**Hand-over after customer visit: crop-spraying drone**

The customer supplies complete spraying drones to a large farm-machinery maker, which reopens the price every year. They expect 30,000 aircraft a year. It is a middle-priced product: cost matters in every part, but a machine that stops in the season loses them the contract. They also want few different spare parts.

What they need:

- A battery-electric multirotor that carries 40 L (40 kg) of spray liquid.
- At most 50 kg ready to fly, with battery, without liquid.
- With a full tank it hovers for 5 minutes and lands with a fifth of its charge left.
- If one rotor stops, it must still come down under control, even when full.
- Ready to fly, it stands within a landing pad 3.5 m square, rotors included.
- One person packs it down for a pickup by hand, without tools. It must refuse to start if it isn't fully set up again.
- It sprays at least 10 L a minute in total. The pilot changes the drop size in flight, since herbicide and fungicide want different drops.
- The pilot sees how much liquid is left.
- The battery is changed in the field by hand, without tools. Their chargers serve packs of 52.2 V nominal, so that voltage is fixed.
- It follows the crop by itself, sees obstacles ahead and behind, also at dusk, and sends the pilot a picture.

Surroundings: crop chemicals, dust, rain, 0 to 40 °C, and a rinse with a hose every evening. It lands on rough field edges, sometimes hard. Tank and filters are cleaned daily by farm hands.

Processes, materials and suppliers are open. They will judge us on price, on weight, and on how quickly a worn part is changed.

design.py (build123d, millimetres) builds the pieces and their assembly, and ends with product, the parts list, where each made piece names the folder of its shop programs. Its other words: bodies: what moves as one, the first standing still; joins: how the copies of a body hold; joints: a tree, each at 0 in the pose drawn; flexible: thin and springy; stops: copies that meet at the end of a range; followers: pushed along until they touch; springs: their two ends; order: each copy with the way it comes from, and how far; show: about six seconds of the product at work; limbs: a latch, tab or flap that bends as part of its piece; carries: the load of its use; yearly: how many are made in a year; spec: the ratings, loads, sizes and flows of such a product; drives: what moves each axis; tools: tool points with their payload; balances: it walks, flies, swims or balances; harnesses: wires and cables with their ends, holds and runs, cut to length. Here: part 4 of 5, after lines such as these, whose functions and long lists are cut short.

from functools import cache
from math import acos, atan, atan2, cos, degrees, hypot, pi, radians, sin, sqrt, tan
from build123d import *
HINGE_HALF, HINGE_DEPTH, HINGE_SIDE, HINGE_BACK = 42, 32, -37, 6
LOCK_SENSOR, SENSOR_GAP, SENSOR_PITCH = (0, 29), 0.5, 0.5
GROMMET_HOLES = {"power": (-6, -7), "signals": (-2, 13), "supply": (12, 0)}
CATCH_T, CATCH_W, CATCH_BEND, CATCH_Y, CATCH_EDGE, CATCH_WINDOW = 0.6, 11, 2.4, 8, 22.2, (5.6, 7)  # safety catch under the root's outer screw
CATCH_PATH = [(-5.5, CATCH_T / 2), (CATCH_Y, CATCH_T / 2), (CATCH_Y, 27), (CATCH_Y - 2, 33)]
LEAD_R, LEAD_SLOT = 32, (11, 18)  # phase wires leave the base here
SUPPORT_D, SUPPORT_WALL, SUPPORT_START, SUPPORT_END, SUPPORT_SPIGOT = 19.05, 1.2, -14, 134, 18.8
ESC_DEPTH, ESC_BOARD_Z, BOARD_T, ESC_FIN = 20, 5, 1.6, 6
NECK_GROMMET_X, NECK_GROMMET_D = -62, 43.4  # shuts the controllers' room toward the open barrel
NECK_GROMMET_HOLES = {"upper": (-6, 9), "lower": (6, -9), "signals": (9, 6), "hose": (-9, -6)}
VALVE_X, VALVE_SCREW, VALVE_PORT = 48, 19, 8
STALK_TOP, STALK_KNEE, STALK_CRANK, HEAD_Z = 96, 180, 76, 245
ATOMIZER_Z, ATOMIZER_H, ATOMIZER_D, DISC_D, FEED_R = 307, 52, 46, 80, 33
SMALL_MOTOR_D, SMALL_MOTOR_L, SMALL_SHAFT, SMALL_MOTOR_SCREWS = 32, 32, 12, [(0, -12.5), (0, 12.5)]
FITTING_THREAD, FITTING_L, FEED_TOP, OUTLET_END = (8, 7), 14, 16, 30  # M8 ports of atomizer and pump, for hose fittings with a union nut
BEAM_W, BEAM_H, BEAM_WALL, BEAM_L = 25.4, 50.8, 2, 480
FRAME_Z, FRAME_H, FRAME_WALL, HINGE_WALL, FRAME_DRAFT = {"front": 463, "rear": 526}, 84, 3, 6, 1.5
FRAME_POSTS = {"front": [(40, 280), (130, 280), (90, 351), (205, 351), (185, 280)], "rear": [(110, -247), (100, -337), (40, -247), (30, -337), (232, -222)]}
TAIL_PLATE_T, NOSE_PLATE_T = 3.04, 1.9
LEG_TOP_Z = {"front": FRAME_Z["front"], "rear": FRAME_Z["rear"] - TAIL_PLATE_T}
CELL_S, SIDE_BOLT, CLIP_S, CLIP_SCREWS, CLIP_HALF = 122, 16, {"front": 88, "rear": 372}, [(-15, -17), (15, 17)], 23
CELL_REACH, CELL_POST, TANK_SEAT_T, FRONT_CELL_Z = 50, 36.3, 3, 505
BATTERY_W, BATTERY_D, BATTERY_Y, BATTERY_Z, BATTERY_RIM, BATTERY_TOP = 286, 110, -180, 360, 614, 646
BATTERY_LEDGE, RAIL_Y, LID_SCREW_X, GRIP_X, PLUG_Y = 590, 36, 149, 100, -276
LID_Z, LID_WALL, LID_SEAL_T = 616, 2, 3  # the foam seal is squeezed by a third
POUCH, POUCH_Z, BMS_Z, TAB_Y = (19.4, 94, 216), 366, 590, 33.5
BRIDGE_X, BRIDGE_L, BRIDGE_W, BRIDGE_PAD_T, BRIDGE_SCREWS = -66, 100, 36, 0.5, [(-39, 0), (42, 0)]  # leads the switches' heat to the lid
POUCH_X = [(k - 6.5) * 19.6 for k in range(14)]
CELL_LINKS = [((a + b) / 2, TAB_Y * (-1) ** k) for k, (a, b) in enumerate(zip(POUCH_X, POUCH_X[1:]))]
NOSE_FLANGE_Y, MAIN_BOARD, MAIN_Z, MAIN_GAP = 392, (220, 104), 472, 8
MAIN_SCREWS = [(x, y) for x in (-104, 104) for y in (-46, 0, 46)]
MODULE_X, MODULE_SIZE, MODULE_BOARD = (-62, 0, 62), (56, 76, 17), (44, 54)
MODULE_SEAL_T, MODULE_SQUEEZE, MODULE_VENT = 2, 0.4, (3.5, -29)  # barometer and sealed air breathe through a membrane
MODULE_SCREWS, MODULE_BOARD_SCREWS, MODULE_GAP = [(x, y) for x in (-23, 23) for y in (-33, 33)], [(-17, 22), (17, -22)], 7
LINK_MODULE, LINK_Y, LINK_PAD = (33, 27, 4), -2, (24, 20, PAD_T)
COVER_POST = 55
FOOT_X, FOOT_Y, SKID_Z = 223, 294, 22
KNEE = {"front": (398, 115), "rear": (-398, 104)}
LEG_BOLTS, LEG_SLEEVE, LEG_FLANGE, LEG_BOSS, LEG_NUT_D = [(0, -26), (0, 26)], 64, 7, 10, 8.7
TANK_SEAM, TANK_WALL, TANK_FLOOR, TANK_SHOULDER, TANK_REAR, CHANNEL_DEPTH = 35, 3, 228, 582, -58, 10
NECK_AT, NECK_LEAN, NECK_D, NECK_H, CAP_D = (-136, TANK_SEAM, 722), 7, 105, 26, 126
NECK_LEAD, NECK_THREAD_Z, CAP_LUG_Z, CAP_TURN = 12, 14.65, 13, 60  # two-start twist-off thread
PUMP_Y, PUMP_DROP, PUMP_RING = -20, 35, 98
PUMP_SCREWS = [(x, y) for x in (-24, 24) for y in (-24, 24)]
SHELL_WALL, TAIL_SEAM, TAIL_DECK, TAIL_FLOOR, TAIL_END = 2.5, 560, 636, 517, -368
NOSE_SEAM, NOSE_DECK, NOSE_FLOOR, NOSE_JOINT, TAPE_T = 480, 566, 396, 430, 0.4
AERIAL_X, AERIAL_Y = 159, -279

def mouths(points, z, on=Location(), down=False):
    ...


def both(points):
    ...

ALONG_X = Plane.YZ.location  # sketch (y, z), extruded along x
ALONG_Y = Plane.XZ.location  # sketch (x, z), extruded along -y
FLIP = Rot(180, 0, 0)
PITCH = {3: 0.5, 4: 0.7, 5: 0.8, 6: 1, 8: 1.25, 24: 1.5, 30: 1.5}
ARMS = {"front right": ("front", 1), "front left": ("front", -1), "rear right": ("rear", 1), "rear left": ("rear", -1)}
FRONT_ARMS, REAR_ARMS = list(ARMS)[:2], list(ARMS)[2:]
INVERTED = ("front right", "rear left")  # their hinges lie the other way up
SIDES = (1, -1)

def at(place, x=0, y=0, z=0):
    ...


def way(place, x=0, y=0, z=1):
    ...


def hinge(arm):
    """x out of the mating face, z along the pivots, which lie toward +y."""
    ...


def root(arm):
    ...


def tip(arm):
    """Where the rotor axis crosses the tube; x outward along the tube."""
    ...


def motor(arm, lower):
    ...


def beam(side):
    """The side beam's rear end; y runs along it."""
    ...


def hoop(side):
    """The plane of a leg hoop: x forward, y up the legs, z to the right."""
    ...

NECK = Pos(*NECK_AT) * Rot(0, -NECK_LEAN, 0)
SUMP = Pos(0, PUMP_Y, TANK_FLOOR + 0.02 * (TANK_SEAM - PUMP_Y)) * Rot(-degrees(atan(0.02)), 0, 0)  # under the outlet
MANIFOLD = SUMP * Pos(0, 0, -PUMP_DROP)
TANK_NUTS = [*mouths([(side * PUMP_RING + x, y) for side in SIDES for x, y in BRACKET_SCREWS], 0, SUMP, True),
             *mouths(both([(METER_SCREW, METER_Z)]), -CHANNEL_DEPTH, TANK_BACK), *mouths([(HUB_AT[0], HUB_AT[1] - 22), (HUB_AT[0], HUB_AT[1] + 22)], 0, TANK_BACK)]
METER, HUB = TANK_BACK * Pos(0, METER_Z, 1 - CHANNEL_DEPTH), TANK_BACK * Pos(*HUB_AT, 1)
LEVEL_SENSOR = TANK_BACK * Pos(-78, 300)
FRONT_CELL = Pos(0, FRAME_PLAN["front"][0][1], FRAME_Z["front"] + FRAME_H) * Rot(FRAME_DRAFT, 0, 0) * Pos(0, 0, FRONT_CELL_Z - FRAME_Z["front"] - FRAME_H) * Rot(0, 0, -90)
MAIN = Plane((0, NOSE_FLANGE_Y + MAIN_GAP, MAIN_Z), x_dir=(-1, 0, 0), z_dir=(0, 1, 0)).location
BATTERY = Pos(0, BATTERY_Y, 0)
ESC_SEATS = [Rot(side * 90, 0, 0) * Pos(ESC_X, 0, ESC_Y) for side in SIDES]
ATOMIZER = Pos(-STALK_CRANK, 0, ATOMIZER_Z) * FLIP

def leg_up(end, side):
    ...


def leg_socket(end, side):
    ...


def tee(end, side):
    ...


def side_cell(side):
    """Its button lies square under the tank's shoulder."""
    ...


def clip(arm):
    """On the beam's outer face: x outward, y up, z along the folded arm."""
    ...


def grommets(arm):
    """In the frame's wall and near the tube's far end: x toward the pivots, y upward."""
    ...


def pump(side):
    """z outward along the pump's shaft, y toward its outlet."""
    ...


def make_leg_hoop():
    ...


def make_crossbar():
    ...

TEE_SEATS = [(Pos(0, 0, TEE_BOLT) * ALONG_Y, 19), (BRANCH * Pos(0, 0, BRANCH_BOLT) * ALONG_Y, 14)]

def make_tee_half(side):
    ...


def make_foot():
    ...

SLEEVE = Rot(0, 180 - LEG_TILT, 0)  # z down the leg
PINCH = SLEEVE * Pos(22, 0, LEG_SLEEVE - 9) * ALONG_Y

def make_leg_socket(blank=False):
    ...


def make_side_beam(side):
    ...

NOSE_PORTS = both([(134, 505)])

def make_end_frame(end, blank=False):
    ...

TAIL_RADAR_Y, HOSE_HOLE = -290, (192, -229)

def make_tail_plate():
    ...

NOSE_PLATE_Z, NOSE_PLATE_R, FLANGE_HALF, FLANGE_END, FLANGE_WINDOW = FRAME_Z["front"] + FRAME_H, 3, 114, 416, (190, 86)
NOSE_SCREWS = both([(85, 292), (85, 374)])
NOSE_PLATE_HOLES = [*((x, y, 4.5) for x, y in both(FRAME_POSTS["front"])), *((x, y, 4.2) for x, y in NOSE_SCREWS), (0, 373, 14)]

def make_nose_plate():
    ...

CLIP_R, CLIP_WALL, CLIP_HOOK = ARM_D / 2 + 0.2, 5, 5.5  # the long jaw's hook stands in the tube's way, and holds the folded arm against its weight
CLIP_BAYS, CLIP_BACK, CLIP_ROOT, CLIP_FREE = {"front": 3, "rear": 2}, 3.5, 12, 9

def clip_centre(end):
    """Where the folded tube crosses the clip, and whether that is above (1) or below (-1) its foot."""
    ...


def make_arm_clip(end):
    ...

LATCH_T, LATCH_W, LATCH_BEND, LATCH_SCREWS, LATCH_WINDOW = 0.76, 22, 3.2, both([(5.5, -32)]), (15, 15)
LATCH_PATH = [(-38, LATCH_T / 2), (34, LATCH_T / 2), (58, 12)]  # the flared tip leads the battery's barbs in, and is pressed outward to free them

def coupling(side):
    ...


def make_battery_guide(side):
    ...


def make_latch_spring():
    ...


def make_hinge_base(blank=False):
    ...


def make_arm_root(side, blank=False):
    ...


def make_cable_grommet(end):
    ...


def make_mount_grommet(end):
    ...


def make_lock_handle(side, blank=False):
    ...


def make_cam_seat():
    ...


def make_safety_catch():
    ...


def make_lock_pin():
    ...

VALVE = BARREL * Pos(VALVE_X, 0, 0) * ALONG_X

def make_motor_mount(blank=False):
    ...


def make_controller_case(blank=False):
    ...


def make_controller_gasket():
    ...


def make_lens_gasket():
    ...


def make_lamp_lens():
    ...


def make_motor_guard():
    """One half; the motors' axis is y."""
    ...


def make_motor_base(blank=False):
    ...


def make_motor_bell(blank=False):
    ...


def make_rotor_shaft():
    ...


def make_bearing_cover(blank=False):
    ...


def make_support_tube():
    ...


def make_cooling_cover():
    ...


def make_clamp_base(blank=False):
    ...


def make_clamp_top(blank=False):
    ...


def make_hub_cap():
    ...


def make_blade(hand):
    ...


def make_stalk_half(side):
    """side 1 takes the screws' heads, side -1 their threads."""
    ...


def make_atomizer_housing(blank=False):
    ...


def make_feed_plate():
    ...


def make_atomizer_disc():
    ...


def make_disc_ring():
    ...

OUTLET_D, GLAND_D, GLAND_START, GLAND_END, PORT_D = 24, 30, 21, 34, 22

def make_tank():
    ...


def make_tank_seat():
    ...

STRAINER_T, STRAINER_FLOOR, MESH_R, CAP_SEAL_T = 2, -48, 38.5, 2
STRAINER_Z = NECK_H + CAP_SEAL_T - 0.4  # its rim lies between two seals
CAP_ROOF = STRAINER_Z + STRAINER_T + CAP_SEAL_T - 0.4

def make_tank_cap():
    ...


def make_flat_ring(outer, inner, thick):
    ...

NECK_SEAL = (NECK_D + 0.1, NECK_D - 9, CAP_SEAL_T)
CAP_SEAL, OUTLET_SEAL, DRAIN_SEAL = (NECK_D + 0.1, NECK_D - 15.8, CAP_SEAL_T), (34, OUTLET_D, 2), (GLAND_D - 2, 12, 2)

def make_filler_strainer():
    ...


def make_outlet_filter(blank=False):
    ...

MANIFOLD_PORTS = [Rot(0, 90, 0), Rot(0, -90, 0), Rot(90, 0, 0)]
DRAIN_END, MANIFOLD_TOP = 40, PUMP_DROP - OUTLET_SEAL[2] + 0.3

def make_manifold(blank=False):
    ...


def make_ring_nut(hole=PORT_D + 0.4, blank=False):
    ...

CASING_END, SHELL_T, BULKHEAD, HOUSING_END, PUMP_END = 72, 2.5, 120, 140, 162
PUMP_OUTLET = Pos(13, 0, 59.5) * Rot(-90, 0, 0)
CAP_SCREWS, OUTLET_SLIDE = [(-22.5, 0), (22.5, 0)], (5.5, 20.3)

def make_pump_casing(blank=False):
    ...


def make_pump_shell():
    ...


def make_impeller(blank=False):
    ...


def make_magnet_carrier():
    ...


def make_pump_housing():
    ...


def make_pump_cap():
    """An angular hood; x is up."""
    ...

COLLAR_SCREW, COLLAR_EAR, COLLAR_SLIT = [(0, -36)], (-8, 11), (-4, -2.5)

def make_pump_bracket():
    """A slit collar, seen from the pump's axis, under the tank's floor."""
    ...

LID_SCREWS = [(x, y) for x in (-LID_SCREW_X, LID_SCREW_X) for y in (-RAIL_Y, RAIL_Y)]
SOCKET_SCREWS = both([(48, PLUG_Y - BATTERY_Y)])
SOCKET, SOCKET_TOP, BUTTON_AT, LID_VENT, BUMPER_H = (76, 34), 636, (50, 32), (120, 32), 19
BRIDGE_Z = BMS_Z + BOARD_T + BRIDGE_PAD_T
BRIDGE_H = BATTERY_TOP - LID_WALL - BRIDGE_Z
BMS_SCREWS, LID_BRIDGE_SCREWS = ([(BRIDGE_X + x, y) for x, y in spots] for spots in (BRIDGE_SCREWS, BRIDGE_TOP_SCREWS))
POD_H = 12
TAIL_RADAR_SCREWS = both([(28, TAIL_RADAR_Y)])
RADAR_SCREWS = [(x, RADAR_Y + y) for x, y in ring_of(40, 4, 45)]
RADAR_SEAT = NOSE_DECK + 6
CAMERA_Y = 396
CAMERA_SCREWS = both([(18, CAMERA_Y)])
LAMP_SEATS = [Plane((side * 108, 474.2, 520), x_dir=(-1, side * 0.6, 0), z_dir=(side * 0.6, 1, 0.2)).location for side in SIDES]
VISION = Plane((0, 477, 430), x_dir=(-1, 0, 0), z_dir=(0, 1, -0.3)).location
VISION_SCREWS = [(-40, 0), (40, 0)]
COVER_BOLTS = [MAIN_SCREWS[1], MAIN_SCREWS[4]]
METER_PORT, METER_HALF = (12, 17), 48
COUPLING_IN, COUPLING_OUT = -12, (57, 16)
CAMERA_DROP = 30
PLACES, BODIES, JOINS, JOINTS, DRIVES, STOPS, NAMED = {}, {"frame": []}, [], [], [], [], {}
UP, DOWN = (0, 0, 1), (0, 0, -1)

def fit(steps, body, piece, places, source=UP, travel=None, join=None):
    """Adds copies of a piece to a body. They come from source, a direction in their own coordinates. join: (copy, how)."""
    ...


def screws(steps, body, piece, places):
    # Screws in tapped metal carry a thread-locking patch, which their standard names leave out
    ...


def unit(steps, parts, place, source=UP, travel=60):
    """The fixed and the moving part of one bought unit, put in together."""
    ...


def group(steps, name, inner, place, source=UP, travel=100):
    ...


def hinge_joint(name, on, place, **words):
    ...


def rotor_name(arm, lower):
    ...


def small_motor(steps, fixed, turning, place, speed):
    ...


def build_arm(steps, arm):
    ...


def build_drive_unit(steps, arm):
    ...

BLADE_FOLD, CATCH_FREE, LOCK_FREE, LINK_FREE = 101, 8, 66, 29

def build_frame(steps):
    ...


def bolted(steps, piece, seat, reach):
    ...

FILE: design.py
def build_landing_gear(steps):
    gear, lid, hoops = [], [], {}
    for side in SIDES:
        inner = hoops[side] = []
        tube = fit(inner, "frame", "Leg hoop", hoop(side))
        for x in (-FOOT_Y, FOOT_Y):
            place = hoop(side) * Pos(x, 0, 0) * Rot(-90, 0, 0)
            fit(inner, "frame", "Foot", place, DOWN, 30)
            bolted(inner, "Cap screw M4x45", place * ALONG_Y, 19)
        for end in KNEE:
            fit(inner, "frame", "Tee body", tee(end, side), (0, 1, 0))
            fit(inner, "frame", "Tee cover", tee(end, side), (0, -1, 0))
            bolted(inner, "Cap screw M4x45", tee(end, side) * TEE_SEATS[0][0], TEE_SEATS[0][1])
            fit(inner, "frame", "Leg socket", leg_socket(end, side), way(SLEEVE, 0, 0, -1), 60, (tube, "clamp"))
            screws(inner, "frame", "Cap screw M5x20", mouths([(0, 0)], 9, leg_socket(end, side) * PINCH))
    gear += hoops[1]
    for end in KNEE:
        fit(gear, "frame", "Crossbar", Plane((0, *at(tee(end, 1))[1:]), x_dir=(1, 0, 0), z_dir=(0, *tuple(leg_up(end, 1))[1:])).location, (-1, 0, 0))
    group(gear, "left hoop", hoops[-1], Location(), (-1, 0, 0), 45)
    for end in KNEE:
        for side in SIDES:
            bolted(gear, "Cap screw M4x35", tee(end, side) * TEE_SEATS[1][0], TEE_SEATS[1][1])
    plate = fit(lid, "frame", "Tail plate", Pos(0, 0, LEG_TOP_Z["rear"]))
    fit(lid, "frame", "Leg nut", [m for side in SIDES for m in mouths(LEG_BOLTS, TAIL_PLATE_T, leg_socket("rear", side))], join=(plate, "press"))
    group(steps, "tail plate", lid, Location(), DOWN, 60)
    screws(steps, "frame", "Button screw M4x12", mouths(both(FRAME_POSTS["rear"][2:]), LEG_TOP_Z["rear"], down=True))
    group(steps, "landing gear", gear, Location(), DOWN, 60)
    for seat in [m for end in KNEE for side in SIDES for m in mouths(LEG_BOLTS, -LEG_FLANGE, leg_socket(end, side), True)]:
        screws(steps, "frame", "Cap screw M6x16", [seat])


def build_tail(steps):
    pan, cover, posts = [], [], both(FRAME_POSTS["rear"][:2])
    fit(pan, "frame", "Tail pan", Location())
    fit(pan, "frame", "Tail radar", Pos(0, 0, TAIL_FLOOR), DOWN)
    screws(pan, "frame", "Button screw M3x8", mouths(TAIL_RADAR_SCREWS, TAIL_FLOOR + SHELL_WALL))
    group(steps, "tail pan", pan, Location(), DOWN, 60)
    screws(steps, "frame", "Button screw M4x16", mouths(posts, TAIL_FLOOR, down=True))
    fit(cover, "frame", "Tail cover", Location())
    fit(cover, "frame", "Satellite aerial", mouths(both([(AERIAL_X, AERIAL_Y)]), TAIL_DECK + POD_H))
    fit(cover, "frame", "Panel nut", mouths(both([(AERIAL_X, AERIAL_Y)]), TAIL_DECK + POD_H - SHELL_WALL, down=True))
    group(steps, "tail cover", cover, Location(), UP, 90)
    screws(steps, "frame", "Button screw M4x10", mouths(posts, FRAME_Z["rear"] + FRAME_H + SHELL_WALL))


def build_nose(steps):
    plate_steps, stack, pan, cover, front = [], [], [], [], []
    plate = fit(plate_steps, "frame", "Nose plate", Location())
    fit(plate_steps, "frame", "Standoff", mouths(MAIN_SCREWS, -MAIN_GAP, MAIN), join=(plate, "press"))  # clinched: the sheet flows into its groove
    fit(plate_steps, "frame", "Clinch nut", mouths(NOSE_SCREWS, NOSE_PLATE_Z, down=True), join=(plate, "press"))
    group(steps, "nose plate", plate_steps, Location(), UP, 140)
    screws(steps, "frame", "Button screw M4x10", mouths(both(FRAME_POSTS["front"]), NOSE_PLATE_Z + NOSE_PLATE_T))
    main = fit(stack, "frame", "Distribution board", MAIN)
    for x, piece in zip(MODULE_X, ("Radio board", "Avionics board", "Spray board")):
        inner, stuffed, face = [], [], MAIN * Pos(x, 0, 0) * Rot(0, 180, 0)
        case = face * Pos(0, 0, MODULE_SEAL_T - MODULE_SQUEEZE)
        header = fit(stack, "frame", "Stacking connector", face, join=(main, "solder"))
        fit(stack, "frame", "Module gasket", face)
        box = fit(inner, "frame", "Module case", case)
        fit(inner, "frame", "Vent patch", mouths([MODULE_VENT], MODULE_SIZE[2] - 2, case, True), join=(box, "glue"))
        top = case * Pos(0, LINK_Y, MODULE_GAP + BOARD_T - MODULE_SEAL_T)
        board = fit(stuffed, "frame", piece, case * Pos(0, 0, MODULE_GAP - MODULE_SEAL_T), DOWN, join=(header, "solder"))  # the connector's two halves unplug
        if piece == "Radio board":
            fit(stuffed, "frame", "Link module", top, join=(board, "solder"))
            fit(inner, "frame", "Link pad", top * Pos(0, 0, LINK_MODULE[2]), DOWN, join=(box, "glue"))
            group(inner, "radio with link", stuffed, case, DOWN, 45)
        else:
            inner += stuffed
        screws(inner, "frame", "Button screw M3x8", mouths(MODULE_BOARD_SCREWS, MODULE_GAP - MODULE_SEAL_T, case, True))
        group(stack, piece.lower(), inner, face, travel=30)
        screws(stack, "frame", "Button screw M3x8", mouths(MODULE_SCREWS, BOARD_T, MAIN * Pos(x, 0, 0)))
    group(steps, "distribution board", stack, MAIN, travel=50)
    screws(steps, "frame", "Button screw M3x8", mouths([p for p in MAIN_SCREWS if p not in COVER_BOLTS], BOARD_T, MAIN))
    fit(steps, "frame", "Cover post", mouths(COVER_BOLTS, BOARD_T, MAIN), travel=10)
    fit(pan, "frame", "Nose pan", Location())
    yoke = Pos(0, CAMERA_Y, NOSE_FLOOR)
    camera = unit(pan, [("frame", "Camera yoke"), ("camera tilt", "Camera head")], yoke, DOWN)
    hinge_joint("camera tilt", "frame", yoke * Pos(0, 0, -CAMERA_DROP) * ALONG_X, range=[-90, 20])
    DRIVES.append({"joint": "camera tilt", "by": camera, "rated": 0.03, "peak": 0.08, "speed": 90})
    screws(pan, "frame", "Button screw M3x8", mouths(CAMERA_SCREWS, NOSE_FLOOR + SHELL_WALL))
    group(steps, "nose pan", pan, Location(), DOWN, 80)
    screws(steps, "frame", "Button screw M4x10", mouths(both(FRAME_POSTS["front"][2:3]), FRAME_Z["front"] - SHELL_WALL, down=True))
    fit(cover, "frame", "Nose cover", Location())
    fit(cover, "frame", "Nose radar", Pos(0, 0, RADAR_SEAT))
    screws(cover, "frame", "Button screw M4x10", mouths(RADAR_SCREWS, RADAR_SEAT - SHELL_WALL, down=True))
    group(steps, "nose cover", cover, Location(), UP, 90)
    screws(steps, "frame", "Button screw M3x8", mouths(NOSE_SCREWS, NOSE_PLATE_Z + NOSE_PLATE_T + SHELL_WALL))
    lid = fit(front, "frame", "Front cover", Location())
    fit(front, "frame", "Cover tape", Location(), (0, -1, 0), join=(lid, "glue"))
    fit(front, "frame", "Spot lamp", LAMP_SEATS)
    fit(front, "frame", "Panel nut", [seat * Pos(0, 0, -SHELL_WALL) * FLIP for seat in LAMP_SEATS], travel=9)
    fit(front, "frame", "Binocular camera", VISION)
    screws(front, "frame", "Button screw M3x8", mouths(VISION_SCREWS, -SHELL_WALL, VISION, True))
    group(steps, "front cover", front, MAIN, travel=70)
    screws(steps, "frame", "Button screw M3x8", mouths(COVER_BOLTS, BOARD_T + COVER_POST + SHELL_WALL, MAIN))


def build_pump(side):
    steps, carrier_steps, wheel, name, place = [], [], [], ("right" if side > 0 else "left") + " pump", pump(side)
    housing = fit(steps, "frame", "Pump housing", place)
    fit(steps, "frame", "Pump bracket", MANIFOLD * Pos(side * PUMP_RING, 0, 0), (side, 0, 0), 70, (housing, "clamp"))
    screws(steps, "frame", "Tapping screw 3.5x16", mouths(COLLAR_SCREW, COLLAR_EAR[0], MANIFOLD * Pos(side * PUMP_RING, 0, 0), True))
    small_motor(steps, "frame", name, place * Pos(0, 0, BULKHEAD + 3), 54000)
    fit(steps, "frame", "Pump cap", place * Rot(0, 0, 90 - 90 * side))
    screws(steps, "frame", "Tapping screw 2.9x9.5", mouths(CAP_SCREWS, HOUSING_END + SHELL_WALL, place))
    carrier = fit(carrier_steps, name, "Magnet carrier", place)
    outer = fit(carrier_steps, name, "Outer magnet", place * Pos(0, 0, 76), DOWN, join=(carrier, "glue"))
    group(steps, name + " carrier", carrier_steps, place, DOWN, 45)
    fit(steps, name, "Lock nut M4", place * Pos(0, 0, BULKHEAD - SMALL_SHAFT - 4) * FLIP)
    fit(steps, "frame", "Pump shell", place, DOWN)
    impeller = fit(wheel, name, "Impeller", place)
    JOINS.append([fit(wheel, name, "Inner magnet", place * Pos(0, 0, 76), join=(impeller, "glue")), outer, "magnet"])  # they don't touch: torque crosses the shell, and the impeller runs on its own spindle
    group(steps, name + " impeller", wheel, place, DOWN, 30)
    fit(steps, "frame", "Pump spindle", place, DOWN)
    fit(steps, "frame", "Pump O-ring", place * Pos(0, 0, CASING_END - 0.8), DOWN)
    fit(steps, "frame", "Pump casing", place, DOWN)
    screws(steps, "frame", "Tapping screw 3.5x16", mouths(PUMP_SCREWS, CASING_END - 4, place, True))
    NAMED[side, "outlet"] = fit(steps, "frame", "Pump fitting", place * PUMP_OUTLET * Pos(0, 0, OUTLET_END), travel=10)
    fit(steps, "frame", "Ring nut", place * Pos(0, 0, GLAND_END), DOWN)
    fit(steps, "frame", "Gland washer", place * Pos(0, 0, GLAND_END), DOWN)
    fit(steps, "frame", "Gland O-ring", place * Pos(0, 0, GLAND_END - 1), DOWN)
    return name, steps


def build_tank(steps):
    inner, cap = [], []
    tank = fit(inner, "frame", "Tank", Location())
    for k, cell in enumerate(PLACES["Load cell"], 1):
        JOINS.append([fit(inner, "frame", "Tank seat", cell * Pos(CELL_REACH, 0, CELL_POST), DOWN, join=(tank, "weld")), f"Load cell-{k}", "rests"])
    fit(inner, "frame", "Tank nut", TANK_NUTS, travel=15, join=(tank, "crimp"))
    grommet = fit(inner, "frame", "Tank grommet", LEVEL_SENSOR, travel=12, join=(tank, "press"))
    fit(inner, "frame", "Level switch", LEVEL_SENSOR, travel=22, join=(grommet, "press"))
    fit([], "frame", "Outlet filter", SUMP * Pos(0, 0, TANK_WALL))
    lifted = Vector(at(SUMP, 0, 0, 300 + TANK_WALL))
    inner.append({"put": ["Outlet filter-1"], "path": [list(Vector(way(SUMP)) * 300), list(Vector(at(NECK, 0, 0, -100)) - lifted), list(Vector(way(NECK)) * 160)]})
    fit(inner, "frame", "Outlet seal", SUMP * FLIP)
    fit(inner, "frame", "Manifold", MANIFOLD, DOWN)
    drain = MANIFOLD * MANIFOLD_PORTS[2] * Pos(0, 0, DRAIN_END)
    fit(inner, "frame", "Filter screen", MANIFOLD * MANIFOLD_PORTS[2], travel=50)
    fit(inner, "frame", "Drain seal", drain)
    fit(inner, "frame", "Drain cap", drain * Pos(0, 0, -0.3))
    for side in SIDES:
        group(inner, *build_pump(side), pump(side), travel=60)
    screws(inner, "frame", "Button screw M4x12", [nut * Pos(0, 0, 5) for nut in TANK_NUTS[:4]])
    fit(inner, "frame", "Flow meter", METER)
    fit(inner, "frame", "Tank hub", HUB)
    screws(inner, "frame", "Button screw M4x12", [nut * Pos(0, 0, 4) for nut in TANK_NUTS[4:]])
    seal = fit(inner, "frame", "Neck seal", NECK * Pos(0, 0, NECK_H), join=(tank, "rests"))
    basket = fit(inner, "frame", "Filler strainer", NECK * Pos(0, 0, STRAINER_Z), travel=60, join=(seal, "rests"))
    fit(inner, "frame", "Filler mesh", NECK * Pos(0, 0, STRAINER_Z + STRAINER_FLOOR), travel=60, join=(basket, "press"))
    group(steps, "tank", inner, Location(), UP, 560)
    lid = fit(cap, "cap", "Tank cap", NECK)
    fit(cap, "cap", "Cap seal", NECK * Pos(0, 0, CAP_ROOF - CAP_SEAL_T), DOWN, join=(lid, "press"))
    fit(cap, "cap", "Vent valve", NECK * Pos(0, 0, CAP_ROOF + 3))
    fit(cap, "cap", "Panel nut", NECK * Pos(0, 0, CAP_ROOF) * FLIP)
    steps += [{"group": "cap", "steps": cap}, {"put": ["@cap"], "path": [list(Vector(way(NECK)) * lift) for lift in (NECK_LEAD * CAP_TURN / 360, 40)], "lead": NECK_LEAD, "at": at(NECK)}]
    JOINTS.append({"name": "cap", "type": "screw", "on": "frame", "moves": "cap", "at": at(NECK), "axis": way(NECK), "pitch": NECK_LEAD, "range": [0, CAP_TURN], "comes_out": True})


LATCHES, LATCH_FREE = ("right latch", "left latch"), 5


def latches():
    """Each latch spring bends outward to let the battery's barbs by."""
    root = LATCH_SCREWS[0][1] + 8
    box = [[-LATCH_W, root, -1], [LATCH_W, LATCH_PATH[-1][0] + 2, LATCH_PATH[-1][1] + 2]]
    return [{"name": name, "of": f"Latch spring-{k}", "box": box, "at": at(place, 0, root, LATCH_T / 2), "axis": way(place, 1, 0, 0), "range": [0, LATCH_FREE]}
            for k, (name, place) in enumerate(zip(LATCHES, PLACES["Latch spring"]), 1)]


def catches():
    """A thumb bends each safety catch off its handle's tooth."""
    root = CATCH_BEND + CATCH_T
    box = [[-CATCH_W, CATCH_Y - 12, root], [CATCH_W, CATCH_Y + 4, CATCH_PATH[-1][1] + 2]]
    return [{"name": arm + " catch", "of": f"Safety catch-{k}", "box": box, "at": at(place, 0, CATCH_Y, root), "axis": way(place, 1, 0, 0), "range": [0, CATCH_FREE]}
            for k, (arm, place) in enumerate(zip(ARMS, PLACES["Safety catch"]), 1)]


def jaws():
    """The tube bends each clip's long jaw aside, going in and coming out."""
    limbs = []
    for arm, (end, _) in ARMS.items():
        (x, y, up), reach = clip_centre(end), CLIP_R + CLIP_WALL + 1
        low, high = sorted((y + CLIP_ROOT * up, y + reach * up))
        root = x - sqrt((CLIP_R + CLIP_WALL / 2) ** 2 - CLIP_ROOT ** 2), y + CLIP_ROOT * up, 0
        limbs.append({"name": arm + " clip", "of": NAMED[arm, "clip"], "box": [[x - reach, low, -CLIP_HALF], [x + reach, high, CLIP_HALF]],
                      "at": at(clip(arm), *root), "axis": way(clip(arm), 0, 0, up), "range": [0, CLIP_FREE]})
    return limbs


def build_battery(steps):
    pack, switch, lid = [], [], []
    case = fit(pack, "battery", "Battery case", BATTERY)
    fit(pack, "battery", "Battery bumper", [BATTERY, BATTERY * Rot(0, 0, 180)], DOWN, join=(case, "glue"))
    cushion = fit(pack, "battery", "Cell pad", BATTERY * Pos(0, 0, BATTERY_Z + 3), travel=260, join=(case, "glue"))
    cells = [fit(pack, "battery", "Pouch cell", BATTERY * Pos(x, 0, POUCH_Z) * Rot(0, 0, 180 * k), travel=260, join=(cushion, "glue")) for k, x in enumerate(POUCH_X)]
    fit(switch, "battery", "Heat bridge", BATTERY * Pos(BRIDGE_X, 0, BRIDGE_Z + BRIDGE_H / 2))
    fit(switch, "battery", "Bridge pad", BATTERY * Pos(BRIDGE_X, 0, BMS_Z + BOARD_T), DOWN)
    board = fit(switch, "battery", "Battery board", BATTERY * Pos(0, 0, BMS_Z), DOWN)
    screws(switch, "battery", "Button screw M3x8", mouths(BMS_SCREWS, BMS_Z, BATTERY, True))
    group(pack, "battery board", switch, BATTERY, travel=40)
    fit(pack, "battery", "Cell link", mouths(CELL_LINKS, BMS_Z + BOARD_T, BATTERY), join=(board, "solder"))
    JOINS.extend([cell, board, "solder"] for cell in cells)
    fit(pack, "battery", "Lid seal", BATTERY * Pos(0, 0, BATTERY_RIM))
    fit(pack, "battery", "Battery socket", Pos(0, PLUG_Y, 0))
    cover = fit(lid, "battery", "Battery lid", BATTERY)
    fit(lid, "battery", "Vent patch", mouths([LID_VENT], BATTERY_TOP - LID_WALL, BATTERY, True), join=(cover, "glue"))
    fit(lid, "battery", "Power button", mouths([BUTTON_AT], BATTERY_TOP, BATTERY))
    fit(lid, "battery", "Panel nut", mouths([BUTTON_AT], BATTERY_TOP - LID_WALL, BATTERY, True))
    group(pack, "battery lid", lid, BATTERY, travel=40)
    screws(pack, "battery", "Button screw M3x8", mouths(LID_BRIDGE_SCREWS, BATTERY_TOP, BATTERY))  # heat paste between bridge and lid
    screws(pack, "battery", "Tapping screw 3.5x16", mouths(SOCKET_SCREWS, SOCKET_TOP + SHELL_WALL, BATTERY))
    screws(pack, "battery", "Tapping screw 3.5x13", mouths(LID_SCREWS, LID_Z + 3, BATTERY))
    fit(pack, "battery", "Battery handle", BATTERY * Pos(0, 0, BATTERY_TOP))
    screws(pack, "battery", "Button screw M4x12", mouths(both([(GRIP_X, 0)]), BATTERY_TOP + 4, BATTERY))
    group(steps, "battery", pack, BATTERY, travel=380)
    JOINTS.append({"name": "battery", "type": "slide", "on": "frame", "moves": "battery", "at": [0, BATTERY_Y, BATTERY_LEDGE], "axis": [0, 0, 1], "range": [0, 300], "comes_out": True,
                   "after": dict.fromkeys(LATCHES, LATCH_FREE), "holds_by": "hand"})  # lifted by its handle, it sinks back onto the guides
    STOPS.append({"joint": "battery", "at": 0, "between": [case, NAMED[1, "guide"]]})


@cache
def order():
    steps = []
    build_frame(steps)
    for arm in ARMS:
        build_arm(steps, arm)
    build_landing_gear(steps)
    for arm in ARMS:
        build_drive_unit(steps, arm)
    for build in (build_tail, build_nose, build_tank, build_battery):
        build(steps)
    return steps


def show():
    moves = [({**{arm + " catch": CATCH_FREE for arm in ARMS}, **dict.fromkeys(LATCHES, LATCH_FREE)}, 0.2),
             ({**{arm + " lock": LOCK_FREE for arm in ARMS}, "cap": CAP_TURN}, 0.4), ({arm + " link": LINK_FREE for arm in ARMS}, 0.3),
             ({**{arm + " arm": 20 if arm in FRONT_ARMS else 30 for arm in ARMS}, "battery": 180}, 0.8)]
    moves += [(dict.fromkeys(move, 0), seconds) for move, seconds in reversed(moves)]
    running = {**{drive["joint"]: 720 for drive in DRIVES}, "camera tilt": -60}
    return [*({"move": move, "seconds": seconds} for move, seconds in moves), {"move": running, "seconds": 3, "steady": True}]


def copies(piece, shape):
    order()
    return [place * shape for place in PLACES[piece]]


def thread(d, start, end, male=False, pitch=None, on=Location()):
    return {"male": male, "d": d, "pitch": pitch or PITCH[d], "from": at(on, *start), "to": at(on, *end)}


def tapped(d, points, z0, z1):
    return [thread(d, (x, y, z0), (x, y, z1)) for x, y in points]


# ==== Sockets of the boards: reference, kind, nets from pin 1, place and angle on the board
LINK, PAIR = ["GND", "CANH", "CANL"], ["VBAT", "GND"]
BUS, COMMAND = ["+12V", *LINK], ["CANH", "CANL", "THROTTLE", "GND"]
HEAVY_PINS = {"supply sockets": (16, 5), "phase sockets": (11, 5), "XT90": (10.9, 5), "cable pads": (18, 8.5)}  # pitch, hole
HAND = {1: "R", -1: "L"}


def numbered(rows):
    return {name: (f"J{k}", *row) for k, (name, *row) in enumerate(rows, 1)}


def heavy_holes(table):
    return [(HEAVY_PINS[kind][1], at(Pos(*spot) * Rot(0, 0, angle), HEAVY_PINS[kind][0] * (k - (len(nets) - 1) / 2))[:2])
            for _, kind, nets, spot, angle in table.values() if kind in HEAVY_PINS for k in range(len(nets))]


def code(arm):
    return ARMS[arm][0][0].upper() + HAND[ARMS[arm][1]]


ESC_SOCKETS = numbered([("power", "supply sockets", PAIR, (31, 0), 90), ("phases", "phase sockets", ["U", "V", "W"], (43, 0), 90), ("bus", "PH", COMMAND, (22.5, 9), 90)])
POWER_SOCKETS = numbered([
    *(((arm, k), "XT90", PAIR, (82 * side, (11 if end == "front" else -19) + 15 * k), 0) for arm, (end, side) in ARMS.items() for k in (0, 1)),
    *(((arm, "signal"), "PHD", [*COMMAND, *COMMAND, "SPRAY_" + code(arm)[1], "GND", "DISC_" + code(arm)[1], "+12V_VALVES", "VALVE_" + code(arm)[1], None], (54 * ARMS[arm][1], -8), 0) for arm in REAR_ARMS),
    *(((arm, "lock"), "PH", ["+12V", "GND", "LOCK_" + code(arm)], (58 * ARMS[arm][1], -30), 0) for arm in REAR_ARMS),
    ("trunk", "PHD", TRUNK := ["AUX", "GND", "THROTTLE", "GND", "CANH", "CANL", "LOCK_RR", "LOCK_RL", "VALVE_R", "VALVE_L", "PUMP_R", "PUMP_L", "DISC_R", "DISC_L", "FLOW_R", "FLOW_L", "LEVEL", "GND"], (52, 16), 0),
    ("tank", "Micro-Fit", ["FEED_R", "GND", "FEED_L", "GND", "+12V", "PUMP_R", "PUMP_L", "FLOW_R", "FLOW_L", "LEVEL"], (-52, 15), 0), ("radar", "GH", BUS, (0, -19), 0)])
MAIN_SOCKETS = numbered([
    ("trunk", "PHD", TRUNK, (-47, 0), 90),
    *(((arm, "signal"), "PH", COMMAND + COMMAND, (-78 * ARMS[arm][1], 19), 90) for arm in FRONT_ARMS),
    *(((arm, "aerial"), "SMA", ["RF_" + code(arm)[1], "GND"], (-62 * ARMS[arm][1], 24), 0) for arm in FRONT_ARMS),
    *(((arm, "lock"), "GH", ["+12V", "GND", "LOCK_" + code(arm)], (-93 * ARMS[arm][1], -14), 90) for arm in FRONT_ARMS),
    *(((side, "satellite"), "SMA", ["SAT_" + HAND[side], "GND"], (-72 * side, 45), 0) for side in SIDES),
    *(((side, "cell"), "GH", ["EXC", "GND", "CELL_P", "CELL_N"], spot, 90) for side, spot in ((1, (-78, -20)), (-1, (78, -20)), (0, (64, -20)))),
    *(((side, "lamp"), "GH", ["+12V_LAMPS", "LAMPS"], (-46 * side, 45), 0) for side in SIDES),
    ("radar", "PH", ["+12V_RADAR", *LINK], (0, 45), 0), ("vision", "GH", ["+12V_CAMERAS", *LINK, "EYES_P", "EYES_N"], (-10, -22), 0), ("camera", "PH", ["+12V_CAMERAS", *LINK, "VIEW_P", "VIEW_N"], (30, -45), 0)])
BMS_SOCKETS = numbered([("plus", "cable pads", ["PACK", "PACK"], (127, -3), 90), ("minus", "cable pads", ["RETURN", "RETURN"], (2, -8), 0),
                        ("button", "PH", ["BUTTON", "GND"], (70, 12), 0), ("data", "PH", ["CANH", "CANL"], (44, -10), 0)])
MODULE_PINS = {"Radio board": ["+12V", "GND", "RTK_TX", "RTK_RX", "LINK_TX", "LINK_RX", "VIEW_P", "VIEW_N", "EYES_P", "EYES_N", "RF_R", "GND", "GND", "RF_L", "SAT_R", "GND", "GND", "SAT_L", "GND", "GND"],
               "Avionics board": [*BUS, "RTK_TX", "RTK_RX", "LINK_TX", "LINK_RX", "THROTTLE", "GND", None, None, *("LOCK_" + code(arm) for arm in ARMS), "LAMPS", None, None, "GND"],
               "Spray board": [*BUS, *TRUNK[8:], "EXC", "GND", "CELL_P", "CELL_N"]}


# ==== Wiring
# VBAT 52 V, 250 A in loaded hover: cells, battery board (shunt, precharge, switches, button), blade connector, power board, then an XT90 and two AWG10 wires to each of eight controllers.
# The flight controller keeps the sum under 300 A, but for seconds; the battery board trips on a short circuit. Its CAN port is isolated and stands on RETURN.
# Controllers, radars and cameras talk over CAN at 250 kbit/s with slowed edges; THROTTLE repeats all eight commands on a serial line of its own.
# VIEW and EYES: 100BASE-T1 pairs take both cameras' video to the link module, which sends it on through the two rod aerials.
# 52 V branches, each with its fuse on the power board: SPRAY 2 A to each atomizer, FEED 3 A to each pump, AUX 2 A by the trunk.
# Two 12 V converters on the power board, each limited to 1 A: valves (switched on the spray board); rear lock switches, tail radar, flow meter and level switch.
# On the distribution board AUX feeds two fused 12 V converters: one for the three modules and the front lock switches alone, one of 3 A, which starts at 42 V, for radar (fused 2 A), cameras and lamps (1 A each).
# EXC 3.3 V from the spray board: three load cells in parallel. The battery's button cuts all rails; in flight the handset stops the motors.
CUT_LENGTHS = {
    "front right power": [690, 585, 48, 70, 100, 70, 100], "front right signals": [315, 570, 47, 115, 105], "front right upper rotor phases": [60, 77],
    "front right lower rotor phases": [65, 77], "front right lock switch": [285], "front right aerial": [345, 540, 175, 240], "front left power": [690, 585, 48, 70, 100, 70, 100],
    "front left signals": [315, 570, 47, 115, 105], "front left upper rotor phases": [60, 77], "front left lower rotor phases": [65, 77], "front left lock switch": [305],
    "front left aerial": [345, 545, 175, 240], "rear right power": [92, 605, 48, 70, 100, 70, 100], "rear right signals": [220, 610, 47, 115, 105, 130, 23, 100, 380],
    "rear right upper rotor phases": [60, 77], "rear right lower rotor phases": [65, 77], "rear right lock switch": [200], "rear right arm hose": [222, 590, 180, 108],
    "rear right atomizer hose": [365], "rear left power": [92, 605, 48, 70, 100, 70, 100], "rear left signals": [220, 600, 47, 115, 105, 130, 23, 100, 380],
    "rear left upper rotor phases": [60, 77], "rear left lower rotor phases": [65, 77], "rear left lock switch": [215], "rear left arm hose": [226, 580, 175, 108],
    "rear left atomizer hose": [375], "trunk": [1045], "tail radar": [125], "tank cable": [390], "right satellite aerial": [960], "right load cell": [705], "left satellite aerial": [960],
    "left load cell": [705], "front load cell": [365], "nose radar": [370], "pilot's camera": [130], "binocular camera": [130], "right lamp": [135], "left lamp": [135],
    "right pump": [65, 180, 70, 185], "right pump hose": [275], "right meter hose": [195], "left pump": [95, 70, 185], "left pump hose": [190], "left meter hose": [195], "flow meter": [140],
    "level switch": [105, 118], "battery plus": [170], "battery minus": [92], "battery data": [115], "battery button": [130],
}
COLOURS = ["white", "brown", "green", "yellow", "grey", "pink", "blue", "violet", "orange"]
POWER_PCB, MAIN_PCB, BMS_PCB = ("Power board-1", POWER_SOCKETS), ("Distribution board-1", MAIN_SOCKETS), ("Battery board-1", BMS_SOCKETS)


def colour(net, pin):
    return "black" if net in ("GND", "RETURN") else "red" if net.startswith(("VBAT", "PACK", "SPRAY", "FEED", "AUX", "+12V", "EXC")) else COLOURS[pin % len(COLOURS)]


def plug(board, name, **words):
    return {"board": board[0], "ref": board[1][name][0], "keyed": "numbered sleeves", **words}


def terminal(copy, by, place, **words):
    """The wires leave along the place's z."""
    return {"on": copy, "by": by, "at": at(place), "out": way(place), "row": way(place, 1, 0, 0), **words}


def wires(nets, first, second, size, amps, skip=0):
    return [[net, f"{first}.{skip + k}", f"{second}.{k}", f"{size} {colour(net, k)}", amps if colour(net, k) in ("red", "black") or amps > 9 else 0.05] for k, net in enumerate(nets, 1)]


def pairs(nets, first, second, skip=0, skip_second=0, amps=0.05):
    """A screened cable in which each two neighbouring pins are a twisted pair."""
    cores = [[net, str(skip + k), str(skip_second + k), colour(net, k), amps if colour(net, k) in ("red", "black") else 0.05] for k, net in enumerate(nets, 1)]
    return {"kind": f"{len(nets) // 2}x2x0.08 screened twisted pair", "from": first, "to": second, "cores": cores}


def harness(name, after, ends, runs, holds=(), **content):
    """A run is (stations, cover); a station is the name of an end or breakout, a hold, or a point. Each stretch gets its cut length."""
    lengths, holds, laid = iter(CUT_LENGTHS.get(name, ())), dict(holds), []
    for stations, cover in runs:
        via = []
        for station in stations[:-1]:
            if isinstance(station, dict):
                holds[f"h{len(holds)}"], station = station, f"h{len(holds)}"
            via += [station, next(lengths, 0)] if isinstance(station, str) else [list(station)]
        laid.append({"via": [*via, stations[-1]], **({"cover": cover} if cover else {})})
    return {"name": name, "after": after, "ends": ends, "holds": holds, "runs": laid, **content}


def lead(name, after, first, second, stations, cover=None, **content):
    return harness(name, after, {"a": first, "b": second}, [(["a", *stations, "b"], cover)], **content)


def sleeved(name, after, /, board, socket_name, second, stations, size="AWG26", amps=0.3, **words):
    return lead(name, after, plug(board, socket_name, **words), second, stations, "sleeve", wires=wires(board[1][socket_name][2], "a", "b", size, amps))


def screened(name, after, board, socket_name, second, stations):
    return lead(name, after, plug(board, socket_name), second, stations, cables=[pairs(board[1][socket_name][2], "a", "b", amps=0.35)])


def ready_made(name, after, first, second, stations, kind, d):
    return lead(name, after, first, second, stations, cables=[{"kind": kind, "d": d, "from": "a", "to": "b"}])


def handed(side, *points):
    return [(side * x, y, z) for x, y, z in points]


def breakout(point, along):
    return {"at": list(point), "along": list(along)}


def taped(copy, point, along):
    return {"by": "tape", "on": copy, **breakout(point, along)}


def through_beam(side, x, z, start=-4):
    return [at(beam(side), side * x, s, z) for s in (start, start + 40, BEAM_L / 2, BEAM_L - 30, BEAM_L + 10)]

def nose_port(side, x, z):
    """From inside the front frame to the front of the distribution board."""
    return [(side * (NOSE_PORTS[0][0] + x), y, NOSE_PORTS[0][1] + z) for y in (350, 368, 410)]


def through_arm(arm, hole):
    """Gripped on both sides of the hinge; the slack for folding lies in the tube."""
    (x, y), up = GROMMET_HOLES[hole], -1 if arm in INVERTED else 1
    inner, outer = ({"by": NAMED[arm, k, "grommet"], **breakout(at(seat, x, y), way(seat, 0, 0, up))} for k, seat in enumerate(grommets(arm)))
    return [inner, at(root(arm), 14, x, up * y), at(root(arm), 200, x, up * y), outer]


def through_neck(arm, hole, outward=1):
    return {"by": NAMED[arm, "neck"], **breakout(at(tip(arm), NECK_GROMMET_X, *NECK_GROMMET_HOLES[hole]), way(tip(arm), outward, 0, 0))}


def controller(arm, k):
    return NAMED[arm, k, "board"], ESC_SOCKETS


def bullets(arm, k, name):
    """Gold-plated 4 mm plugs with solder cups, in the sockets on a controller's back."""
    _, kind, _, spot, angle = ESC_SOCKETS[name]
    return terminal(NAMED[arm, k, "board"], "bullet", tip(arm) * ESC_SEATS[k] * Pos(*spot, 2) * Rot(0, 0, angle) * FLIP, pitch=HEAVY_PINS[kind][0], mm2=6, amps=70, keyed="coloured sleeves")


def arm_power(arm):
    (end, side), outer = ARMS[arm], tip(arm)
    if end == "rear":
        split_at, route = handed(side, (136, -292, 542), (0.8, 0.6, 0.1)), handed(side, (176, -252, 552))
    else:
        split_at, route = handed(side, (136, -264, 556), (0.8, 0.45, 0.35)), [*handed(side, (170, -238, 564)), *through_beam(side, 2, -2)]
    ends, runs, cores = {}, [(["split", *route, *through_arm(arm, "power"), "fork"], "braid")], []
    for k, y in enumerate((-1, 1)):
        ends.update({f"p{k}": plug(POWER_PCB, (arm, k)), f"e{k}": bullets(arm, k, "power")})
        runs += [([f"p{k}", "split"], None), (["fork", at(outer, -130, 9 * y), f"e{k}"], None)]
        cores += wires(PAIR, f"p{k}", f"e{k}", "AWG10 silicone", 31)
    return harness(arm + " power", "@" + arm + " arm", ends, runs, {"split": breakout(*split_at), "fork": breakout(at(outer, -185), way(outer, 1, 0, 0))}, wires=cores)


def down_stalk(arm, y):
    return [at(motor(arm, 1), x, y, z) for x, z in ((0, -16), (0, 60), (0, SUPPORT_END), (-2, STALK_KNEE - 8), (-20, STALK_KNEE + 20))]


def arm_signals(arm):
    (end, side), outer = ARMS[arm], tip(arm)
    if end == "rear":
        first, route = plug(POWER_PCB, (arm, "signal")), handed(side, (62, -314, 568), (84, -326, 566), (118, -318, 568), (158, -272, 580), (180, -248, 582))
    else:
        first, route = plug(MAIN_PCB, (arm, "signal"), after="Cover post-2"), [(side * 104, 438, 497), *nose_port(side, 3, 0)[::-1], *handed(side, (152, 312, 512), (200, 288, 520))]
    ends, holds = {"a": first}, {"fork": breakout(at(outer, -185, 0, 13), way(outer, 1, 0, 0))}
    runs, cores, cables = [(["a", *route, *through_arm(arm, "signals"), "fork"], "sleeve")], [], []
    for k, y in enumerate((-1, 1)):
        ends[f"e{k}"] = plug(controller(arm, k), "bus")
        runs.append((["fork", at(outer, -138, 8 * y, -14 * y), f"e{k}"], None))
        cables.append(pairs(COMMAND, "a", f"e{k}", len(COMMAND) * k))
    if end == "rear":
        nets, seat = POWER_SOCKETS[arm, "signal"][2], motor(arm, 1)
        ends.update(disc=terminal(NAMED[arm + " atomizer"], "JST PH 3", seat * ATOMIZER * Pos(0, 0, SMALL_MOTOR_L + 3)), valve=terminal(NAMED[arm, "valve"], "JST PH 2", outer * VALVE * Pos(0, -6) * FLIP))
        holds["barrel"] = breakout(at(outer, -40, *NECK_GROMMET_HOLES["signals"]), way(outer, 1, 0, 0))
        runs += [(["fork", at(outer, -100, 0, 12), through_neck(arm, "signals"), "barrel"], "sleeve"), (["barrel", at(outer, 5, 16, -8), "valve"], None),
                 (["barrel", *down_stalk(arm, -5), at(seat, 14 - STALK_CRANK, 0, HEAD_Z - 5), "disc"], None)]
        cores += wires(nets[8:11], "a", "disc", "AWG24", 1.5, 8) + wires(nets[11:13], "a", "valve", "AWG26", 0.35, 11)
    return harness(arm + " signals", "@" + arm + " arm", ends, runs, holds, wires=cores, cables=cables)


def arm_leads(arm):
    (end, side), outer, after = ARMS[arm], tip(arm), "@" + arm + " arm"
    for k, sign in enumerate(SIDES):
        stator = terminal(NAMED[arm, k, "stator"], "lead", motor(arm, k) * Pos(-LEAD_R, 0, 9) * FLIP * Rot(0, 0, 90), pitch=5.4)
        yield lead(rotor_name(arm, k) + " phases", "@" + rotor_name(arm, k) + " motor", stator, bullets(arm, 1 - k, "phases"), [at(motor(arm, k), -LEAD_R, 0, -8), at(outer, -44, -3 * sign, 14 * sign), through_neck(arm, ("upper", "lower")[k], -1), at(outer, -84, -16 * sign, 12 * sign)],
                   wires=wires("UVW", "a", "b", "AWG10 silicone", 50))
    switch = terminal(NAMED[arm, "switch"], "lead", hinge(arm) * ALONG_X * Pos(*LOCK_SENSOR, -HINGE_DEPTH - 1) * FLIP)
    behind = at(hinge(arm), -52, *LOCK_SENSOR)
    if end == "rear":
        yield sleeved(arm + " lock switch", "@power board", POWER_PCB, (arm, "lock"), switch, [*handed(side, (74, -326, 578), (112, -322, 580), (150, -285, behind[2])), behind], fitted_in_place=True)
        ports = [terminal(NAMED[arm, "valve"], "fitting", outer * VALVE * Pos(x, 4, -6) * FLIP, after=NAMED[arm, "valve"]) for x in (-VALVE_PORT, VALVE_PORT)]
        elbow = terminal(NAMED[side, "coupling"], "fitting", coupling(side) * Pos(0, COUPLING_OUT[1], COUPLING_OUT[0]) * Rot(-90, 0, 0))
        route = [*handed(side, (212, -150, 505), (196, -195, 498), (188, -225, 524), (194, -230, 557)), *through_arm(arm, "supply"), at(outer, -165, 0, -14), at(outer, -100, -5, -10), through_neck(arm, "hose")]
        yield ready_made(arm + " arm hose", "@landing gear", elbow, ports[0], route, "white PU hose 10x7", 10)
        inlet = terminal(NAMED[arm, "atomizer"], "fitting", motor(arm, 1) * ATOMIZER * Pos(FEED_R, 0, FEED_TOP + FITTING_L))
        yield ready_made(arm + " atomizer hose", NAMED[arm, "valve"], ports[1], inlet, [at(outer, 12, 6, -3), *down_stalk(arm, 2), at(motor(arm, 1), -39, 0, 232)], "white PU hose 8x5.5", 8)
    else:
        yield sleeved(arm + " lock switch", after, MAIN_PCB, (arm, "lock"), switch, [*handed(side, (112, 425, 460), (130, 425, 485)), *nose_port(side, 4, -5)[::-1], (side * 175, 318, behind[2]), behind], after="Cover post-2", fitted_in_place=True)
        aerial = terminal(NAMED[arm, "aerial"], "lead", motor(arm, 1) * Pos(0, 0, SUPPORT_END) * FLIP)
        route = [(side * 92, 450, 502), *nose_port(side, 3, 5)[::-1], *handed(side, (152, 312, 520), (200, 288, 526)), *through_arm(arm, "supply"), at(outer, -100, 4, 6), through_neck(arm, "signals"), at(outer, -25, 4, 2), *down_stalk(arm, 0)[:2]]
        yield ready_made(arm + " aerial", after, plug(MAIN_PCB, (arm, "aerial"), after="Cover post-2"), aerial, route, "coax RG178", 1.8)


def frame_leads():
    late = {"after": "Cover post-2"}
    corridor = [(58, -266, 568), (82, -253, 572), (110, -260, 578), (150, -252, 580)]
    route, can = [*corridor, *through_beam(1, -4, 8.5), (215, 316, 492), (160, 322, 496), *nose_port(1, -4, -2), (112, 440, 488), (66, 444, 478)], TRUNK.index("CANH")
    yield lead("trunk", "@power board", plug(POWER_PCB, "trunk"), plug(MAIN_PCB, "trunk", **late), route, "sleeve",
               wires=[wire for wire in wires(TRUNK, "a", "b", "AWG26", 0.9) if wire[0] not in LINK[1:]], cables=[pairs(LINK[1:], "a", "b", can, can)])
    yield screened("tail radar", "@power board", POWER_PCB, "radar", terminal("Tail radar-1", "JST GH 4", Pos(0, TAIL_RADAR_Y, TAIL_FLOOR)), [(8, -311, 570), (36, -300, 558), (8, -290, 545)])
    yield sleeved("tank cable", "@power board", POWER_PCB, "tank", terminal("Tank hub-1", "push-pull 10", HUB * Pos(-32, 0, 10) * Rot(0, -90, 0), after="@cap"),
                  handed(-1, *corridor[:3], (150, -254, 570), (184, -234, 545), (186, -226, 515), (190, -190, 492), (194, -110, 500)), "AWG22", 1.9)
    for side, hand in zip(SIDES, ("right", "left")):
        aerial = terminal(f"Satellite aerial-{SIDES.index(side) + 1}", "SMA", Pos(side * AERIAL_X, AERIAL_Y, TAIL_DECK + POD_H - 8) * FLIP)
        route = [*handed(side, (154, -275, 610), (140, -275, 588), (146, -258, 588), (172, -236, 578)), *through_beam(side, 3, 9), *handed(side, (215, 320, 520), (160, 326, 515)), *nose_port(side, -3, 6), (side * 100, 444, 516)]
        yield ready_made(hand + " satellite aerial", "@power board", aerial, plug(MAIN_PCB, (side, "satellite"), **late), route, "coax RG178", 1.8)
        cell = terminal(NAMED[side, "cell"], "lead", side_cell(side) * Rot(0, -90, 0))
        route = [*handed(side, (104, 432, 452), (128, 428, 480)), *nose_port(side, 0, -7)[::-1], *handed(side, (160, 322, 484), (215, 316, 482)), *through_beam(side, -6, -9, CELL_S + 25)[::-1]]
        yield sleeved(hand + " load cell", "@power board", MAIN_PCB, (side, "cell"), cell, route, "AWG28", 0.02, **late)
    yield sleeved("front load cell", "@power board", MAIN_PCB, (0, "cell"), terminal(NAMED[0, "cell"], "lead", FRONT_CELL * Rot(0, -90, 0)),
                  [(-96, 440, 450), (-126, 434, 478), *nose_port(-1, -5, -2)[::-1], (-105, 322, 503), (-25, 305, 505)], "AWG28", 0.02, **late)


def nose_leads():
    after = "Cover post-2"
    yield sleeved("nose radar", after, MAIN_PCB, "radar", terminal("Nose radar-1", "JST PH 4", Pos(*NOSE_PLATE_HOLES[-1][:2], RADAR_SEAT) * FLIP),
                  [(-25, 428, 530), (-100, 420, 534), (-124, 395, 532), (-105, 372, 520), (-55, 369, 490), (-4, 370, 525)], "AWG24", 1.3)
    yield screened("pilot's camera", after, MAIN_PCB, "camera", terminal("Camera yoke-1", "lead", Pos(0, CAMERA_Y + 18, NOSE_FLOOR)), [(-32, 436, 432), (-8, 450, 440), (4, 424, 424)])
    yield screened("binocular camera", after, MAIN_PCB, "vision", terminal("Binocular camera-1", "lead", VISION * FLIP), [(16, 425, 456), (42, 442, 462), (10, 456, 440)])
    for k, side in enumerate(SIDES):
        yield sleeved(("right", "left")[k] + " lamp", after, MAIN_PCB, (side, "lamp"), terminal(f"Spot lamp-{k + 1}", "lead", LAMP_SEATS[k] * Pos(0, 0, -9) * FLIP), handed(side, (36, 430, 515), (45, 460, 518), (85, 448, 524)))


def tank_leads():
    after = "@tank"

    def outlet(x, y, turned):
        return terminal("Tank hub-1", "lead", HUB * Pos(x, y, 8) * turned)

    def branch(name, first, second, route, nets, amps):
        return lead(name, after, first, second, route, "sleeve", wires=wires(nets, "a", "b", "AWG22", amps))

    down, right, wall = Rot(90, 0, 0), Rot(0, 90, 0), TANK_REAR - 2.5
    for side, hand in zip(SIDES, ("right", "left")):
        first, start = (outlet(32, 8, right), [taped("Tank-1", (0, wall + CHANNEL_DEPTH, 513), (1, 0, 0)), (74, -64, 480)]) if side > 0 else (outlet(-24, -16, down), [])
        route = [*start, taped("Tank-1", (side * 93, wall + 6, 410), DOWN), taped("Tank-1", (side * 93, wall + 6, 360), DOWN), *handed(side, (100, -63, 322), (112, -64, 290), (160, -36, 256))]
        yield branch(hand + " pump", first, terminal(NAMED[hand + " pump"], "M8 3", pump(side) * Pos(0, 0, BULKHEAD + 3 + SMALL_MOTOR_L) * Rot(0, 0, 90), exit=list(UP)), route, ["FEED_" + HAND[side], "GND", "PUMP_" + HAND[side]], 1.9)
        ports = [terminal("Flow meter-1", "fitting", METER * Pos(side * METER_PORT[0], end * METER_HALF, METER_PORT[1]) * Rot(-90 * end, 0, 0)) for end in (-1, 1)]
        yield ready_made(hand + " pump hose", after, terminal(NAMED[side, "outlet"], "fitting", pump(side) * PUMP_OUTLET * Pos(0, 0, OUTLET_END + FITTING_L)), ports[0], handed(side, (50, -104, 222 + 10 * side), (22, -82, 278)), "white PU hose 10x7", 10)
        elbow = terminal(NAMED[side, "coupling"], "fitting", coupling(side) * Pos(0, 0, COUPLING_IN) * FLIP)
        yield ready_made(hand + " meter hose", after, ports[1], elbow, handed(side, (30, -72, 455), (90, -96, 458)), "white PU hose 10x7", 10)
    yield branch("flow meter", outlet(32, -6, right), terminal("Flow meter-1", "lead", METER * Pos(0, 34, 5) * Rot(-90, 0, 0)), [(-20, -62, 492), (0, -54, 450)], ["+12V", "GND", "FLOW_R", "FLOW_L"], 0.1)
    yield branch("level switch", outlet(16, -16, down), terminal("Level switch-1", "lead", LEVEL_SENSOR * Pos(0, 0, 8)), [taped("Tank-1", (-79, wall + 6, 390), DOWN), (-78, -84, 322)], ["+12V", "GND", "LEVEL"], 0.02)


def battery_leads():
    after, face = "Battery socket-1", Pos(0, PLUG_Y + SOCKET[1] / 2, SOCKET_TOP - 7) * Rot(-90, 0, 0)
    for name, x, route in (("plus", 25, [(98, -200, 628), (52, -212, 629)]), ("minus", -3, [])):
        yield lead("battery " + name, after, plug(BMS_PCB, name), terminal(after, "solder", face * Pos(x, 0), pitch=12), route, wires=wires(BMS_SOCKETS[name][2], "a", "b", "AWG2 silicone", 150))
    yield sleeved("battery data", after, BMS_PCB, "data", terminal(after, "solder", face * Pos(-28, 0)), [(52, -208, 608), (0, -212, 608), (-26, -226, 626)])
    yield sleeved("battery button", after, BMS_PCB, "button", terminal("Power button-1", "lead", BATTERY * Pos(*BUTTON_AT, BATTERY_TOP - 14) * FLIP), [(78, -176, 618), (98, -160, 622), (62, -146, 612)], amps=0.01)


def harnesses():
    arms = [item for arm in ARMS for item in (arm_power(arm), arm_signals(arm), *arm_leads(arm))]
    return [*arms, *frame_leads(), *nose_leads(), *tank_leads(), *battery_leads()]


if __name__ == "__main__":
    assembly = Compound(children=[
        *copies("Leg hoop", make_leg_hoop()),  # Leg hoop
        *copies("Crossbar", make_crossbar()),  # Crossbar
        *copies("Tee cover", make_tee_half(1)),  # Tee cover
        *copies("Tee body", make_tee_half(-1)),  # Tee body
        *copies("Foot", make_foot()),  # Foot
        *copies("Leg socket", make_leg_socket()),  # Leg socket
        *copies("Right beam", make_side_beam(1)),  # Right beam
        *copies("Left beam", make_side_beam(-1)),  # Left beam
        *copies("Front frame", make_end_frame("front")),  # Front frame
        *copies("Rear frame", make_end_frame("rear")),  # Rear frame
        *copies("Tail plate", make_tail_plate()),  # Tail plate
        *copies("Nose plate", make_nose_plate()),  # Nose plate
        *copies("Upper arm clip", make_arm_clip("front")),  # Upper arm clip
        *copies("Lower arm clip", make_arm_clip("rear")),  # Lower arm clip
        *copies("Right battery guide", make_battery_guide(1)),  # Right battery guide
        *copies("Left battery guide", make_battery_guide(-1)),  # Left battery guide
        *copies("Latch spring", make_latch_spring()),  # Latch spring
        *copies("Hinge base", make_hinge_base()),  # Hinge base
        *copies("Right arm root", make_arm_root(1)),  # Right arm root
        *copies("Left arm root", make_arm_root(-1)),  # Left arm root
        *copies("Right lock handle", make_lock_handle(1)),  # Right lock handle
        *copies("Left lock handle", make_lock_handle(-1)),  # Left lock handle
        *copies("Cam seat", make_cam_seat()),  # Cam seat
        *copies("Safety catch", make_safety_catch()),  # Safety catch
        *copies("Front grommet", make_cable_grommet("front")),  # Front grommet
        *copies("Rear grommet", make_cable_grommet("rear")),  # Rear grommet
        *copies("Lock pin", make_lock_pin()),  # Lock pin
        *copies("Cam pin", make_lock_pin()),  # Cam pin
        *copies("Front mount grommet", make_mount_grommet("front")),  # Front mount grommet
        *copies("Rear mount grommet", make_mount_grommet("rear")),  # Rear mount grommet
        *copies("Motor mount", make_motor_mount()),  # Motor mount
        *copies("Controller case", make_controller_case()),  # Controller case
        *copies("Controller gasket", make_controller_gasket()),  # Controller gasket
        *copies("Lens gasket", make_lens_gasket()),  # Lens gasket
        *copies("Lamp lens", make_lamp_lens()),  # Lamp lens
        *copies("Motor guard", make_motor_guard()),  # Motor guard
        *copies("Motor base", make_motor_base()),  # Motor base
        *copies("Motor bell", make_motor_bell()),  # Motor bell
        *copies("Rotor shaft", make_rotor_shaft()),  # Rotor shaft
        *copies("Bearing cover", make_bearing_cover()),  # Bearing cover
        *copies("Support tube", make_support_tube()),  # Support tube
        *copies("Cooling cover", make_cooling_cover()),  # Cooling cover
        *copies("Clamp base", make_clamp_base()),  # Clamp base
        *copies("Clamp top", make_clamp_top()),  # Clamp top
        *copies("Hub cap", make_hub_cap()),  # Hub cap
        *copies("Anticlockwise blade", make_blade(1)),  # Anticlockwise blade
        *copies("Clockwise blade", make_blade(-1)),  # Clockwise blade
        *copies("Stalk cover", make_stalk_half(1)),  # Stalk cover
        *copies("Stalk body", make_stalk_half(-1)),  # Stalk body
        *copies("Atomizer housing", make_atomizer_housing()),  # Atomizer housing
        *copies("Feed plate", make_feed_plate()),  # Feed plate
        *copies("Atomizer disc", make_atomizer_disc()),  # Atomizer disc
        *copies("Disc ring", make_disc_ring()),  # Disc ring
        *copies("Tank", make_tank()),  # Tank
        *copies("Tank seat", make_tank_seat()),  # Tank seat
        *copies("Tank cap", make_tank_cap()),  # Tank cap
        *copies("Cap seal", make_flat_ring(*CAP_SEAL)),  # Cap seal
        *copies("Neck seal", make_flat_ring(*NECK_SEAL)),  # Neck seal
        *copies("Outlet seal", make_flat_ring(*OUTLET_SEAL)),  # Outlet seal
        *copies("Drain seal", make_flat_ring(*DRAIN_SEAL)),  # Drain seal
        *copies("Filler strainer", make_filler_strainer()),  # Filler strainer
        *copies("Outlet filter", make_outlet_filter()),  # Outlet filter
        *copies("Manifold", make_manifold()),  # Manifold
        *copies("Ring nut", make_ring_nut()),  # Ring nut
        *copies("Drain cap", make_ring_nut(0)),  # Drain cap
        *copies("Pump casing", make_pump_casing()),  # Pump casing
        *copies("Pump shell", make_pump_shell()),  # Pump shell
        *copies("Impeller", make_impeller()),  # Impeller
        *copies("Magnet carrier", make_magnet_carrier()),  # Magnet carrier
        *copies("Pump housing", make_pump_housing()),  # Pump housing
        *copies("Pump cap", make_pump_cap()),  # Pump cap
        *copies("Pump bracket", make_pump_bracket()),  # Pump bracket
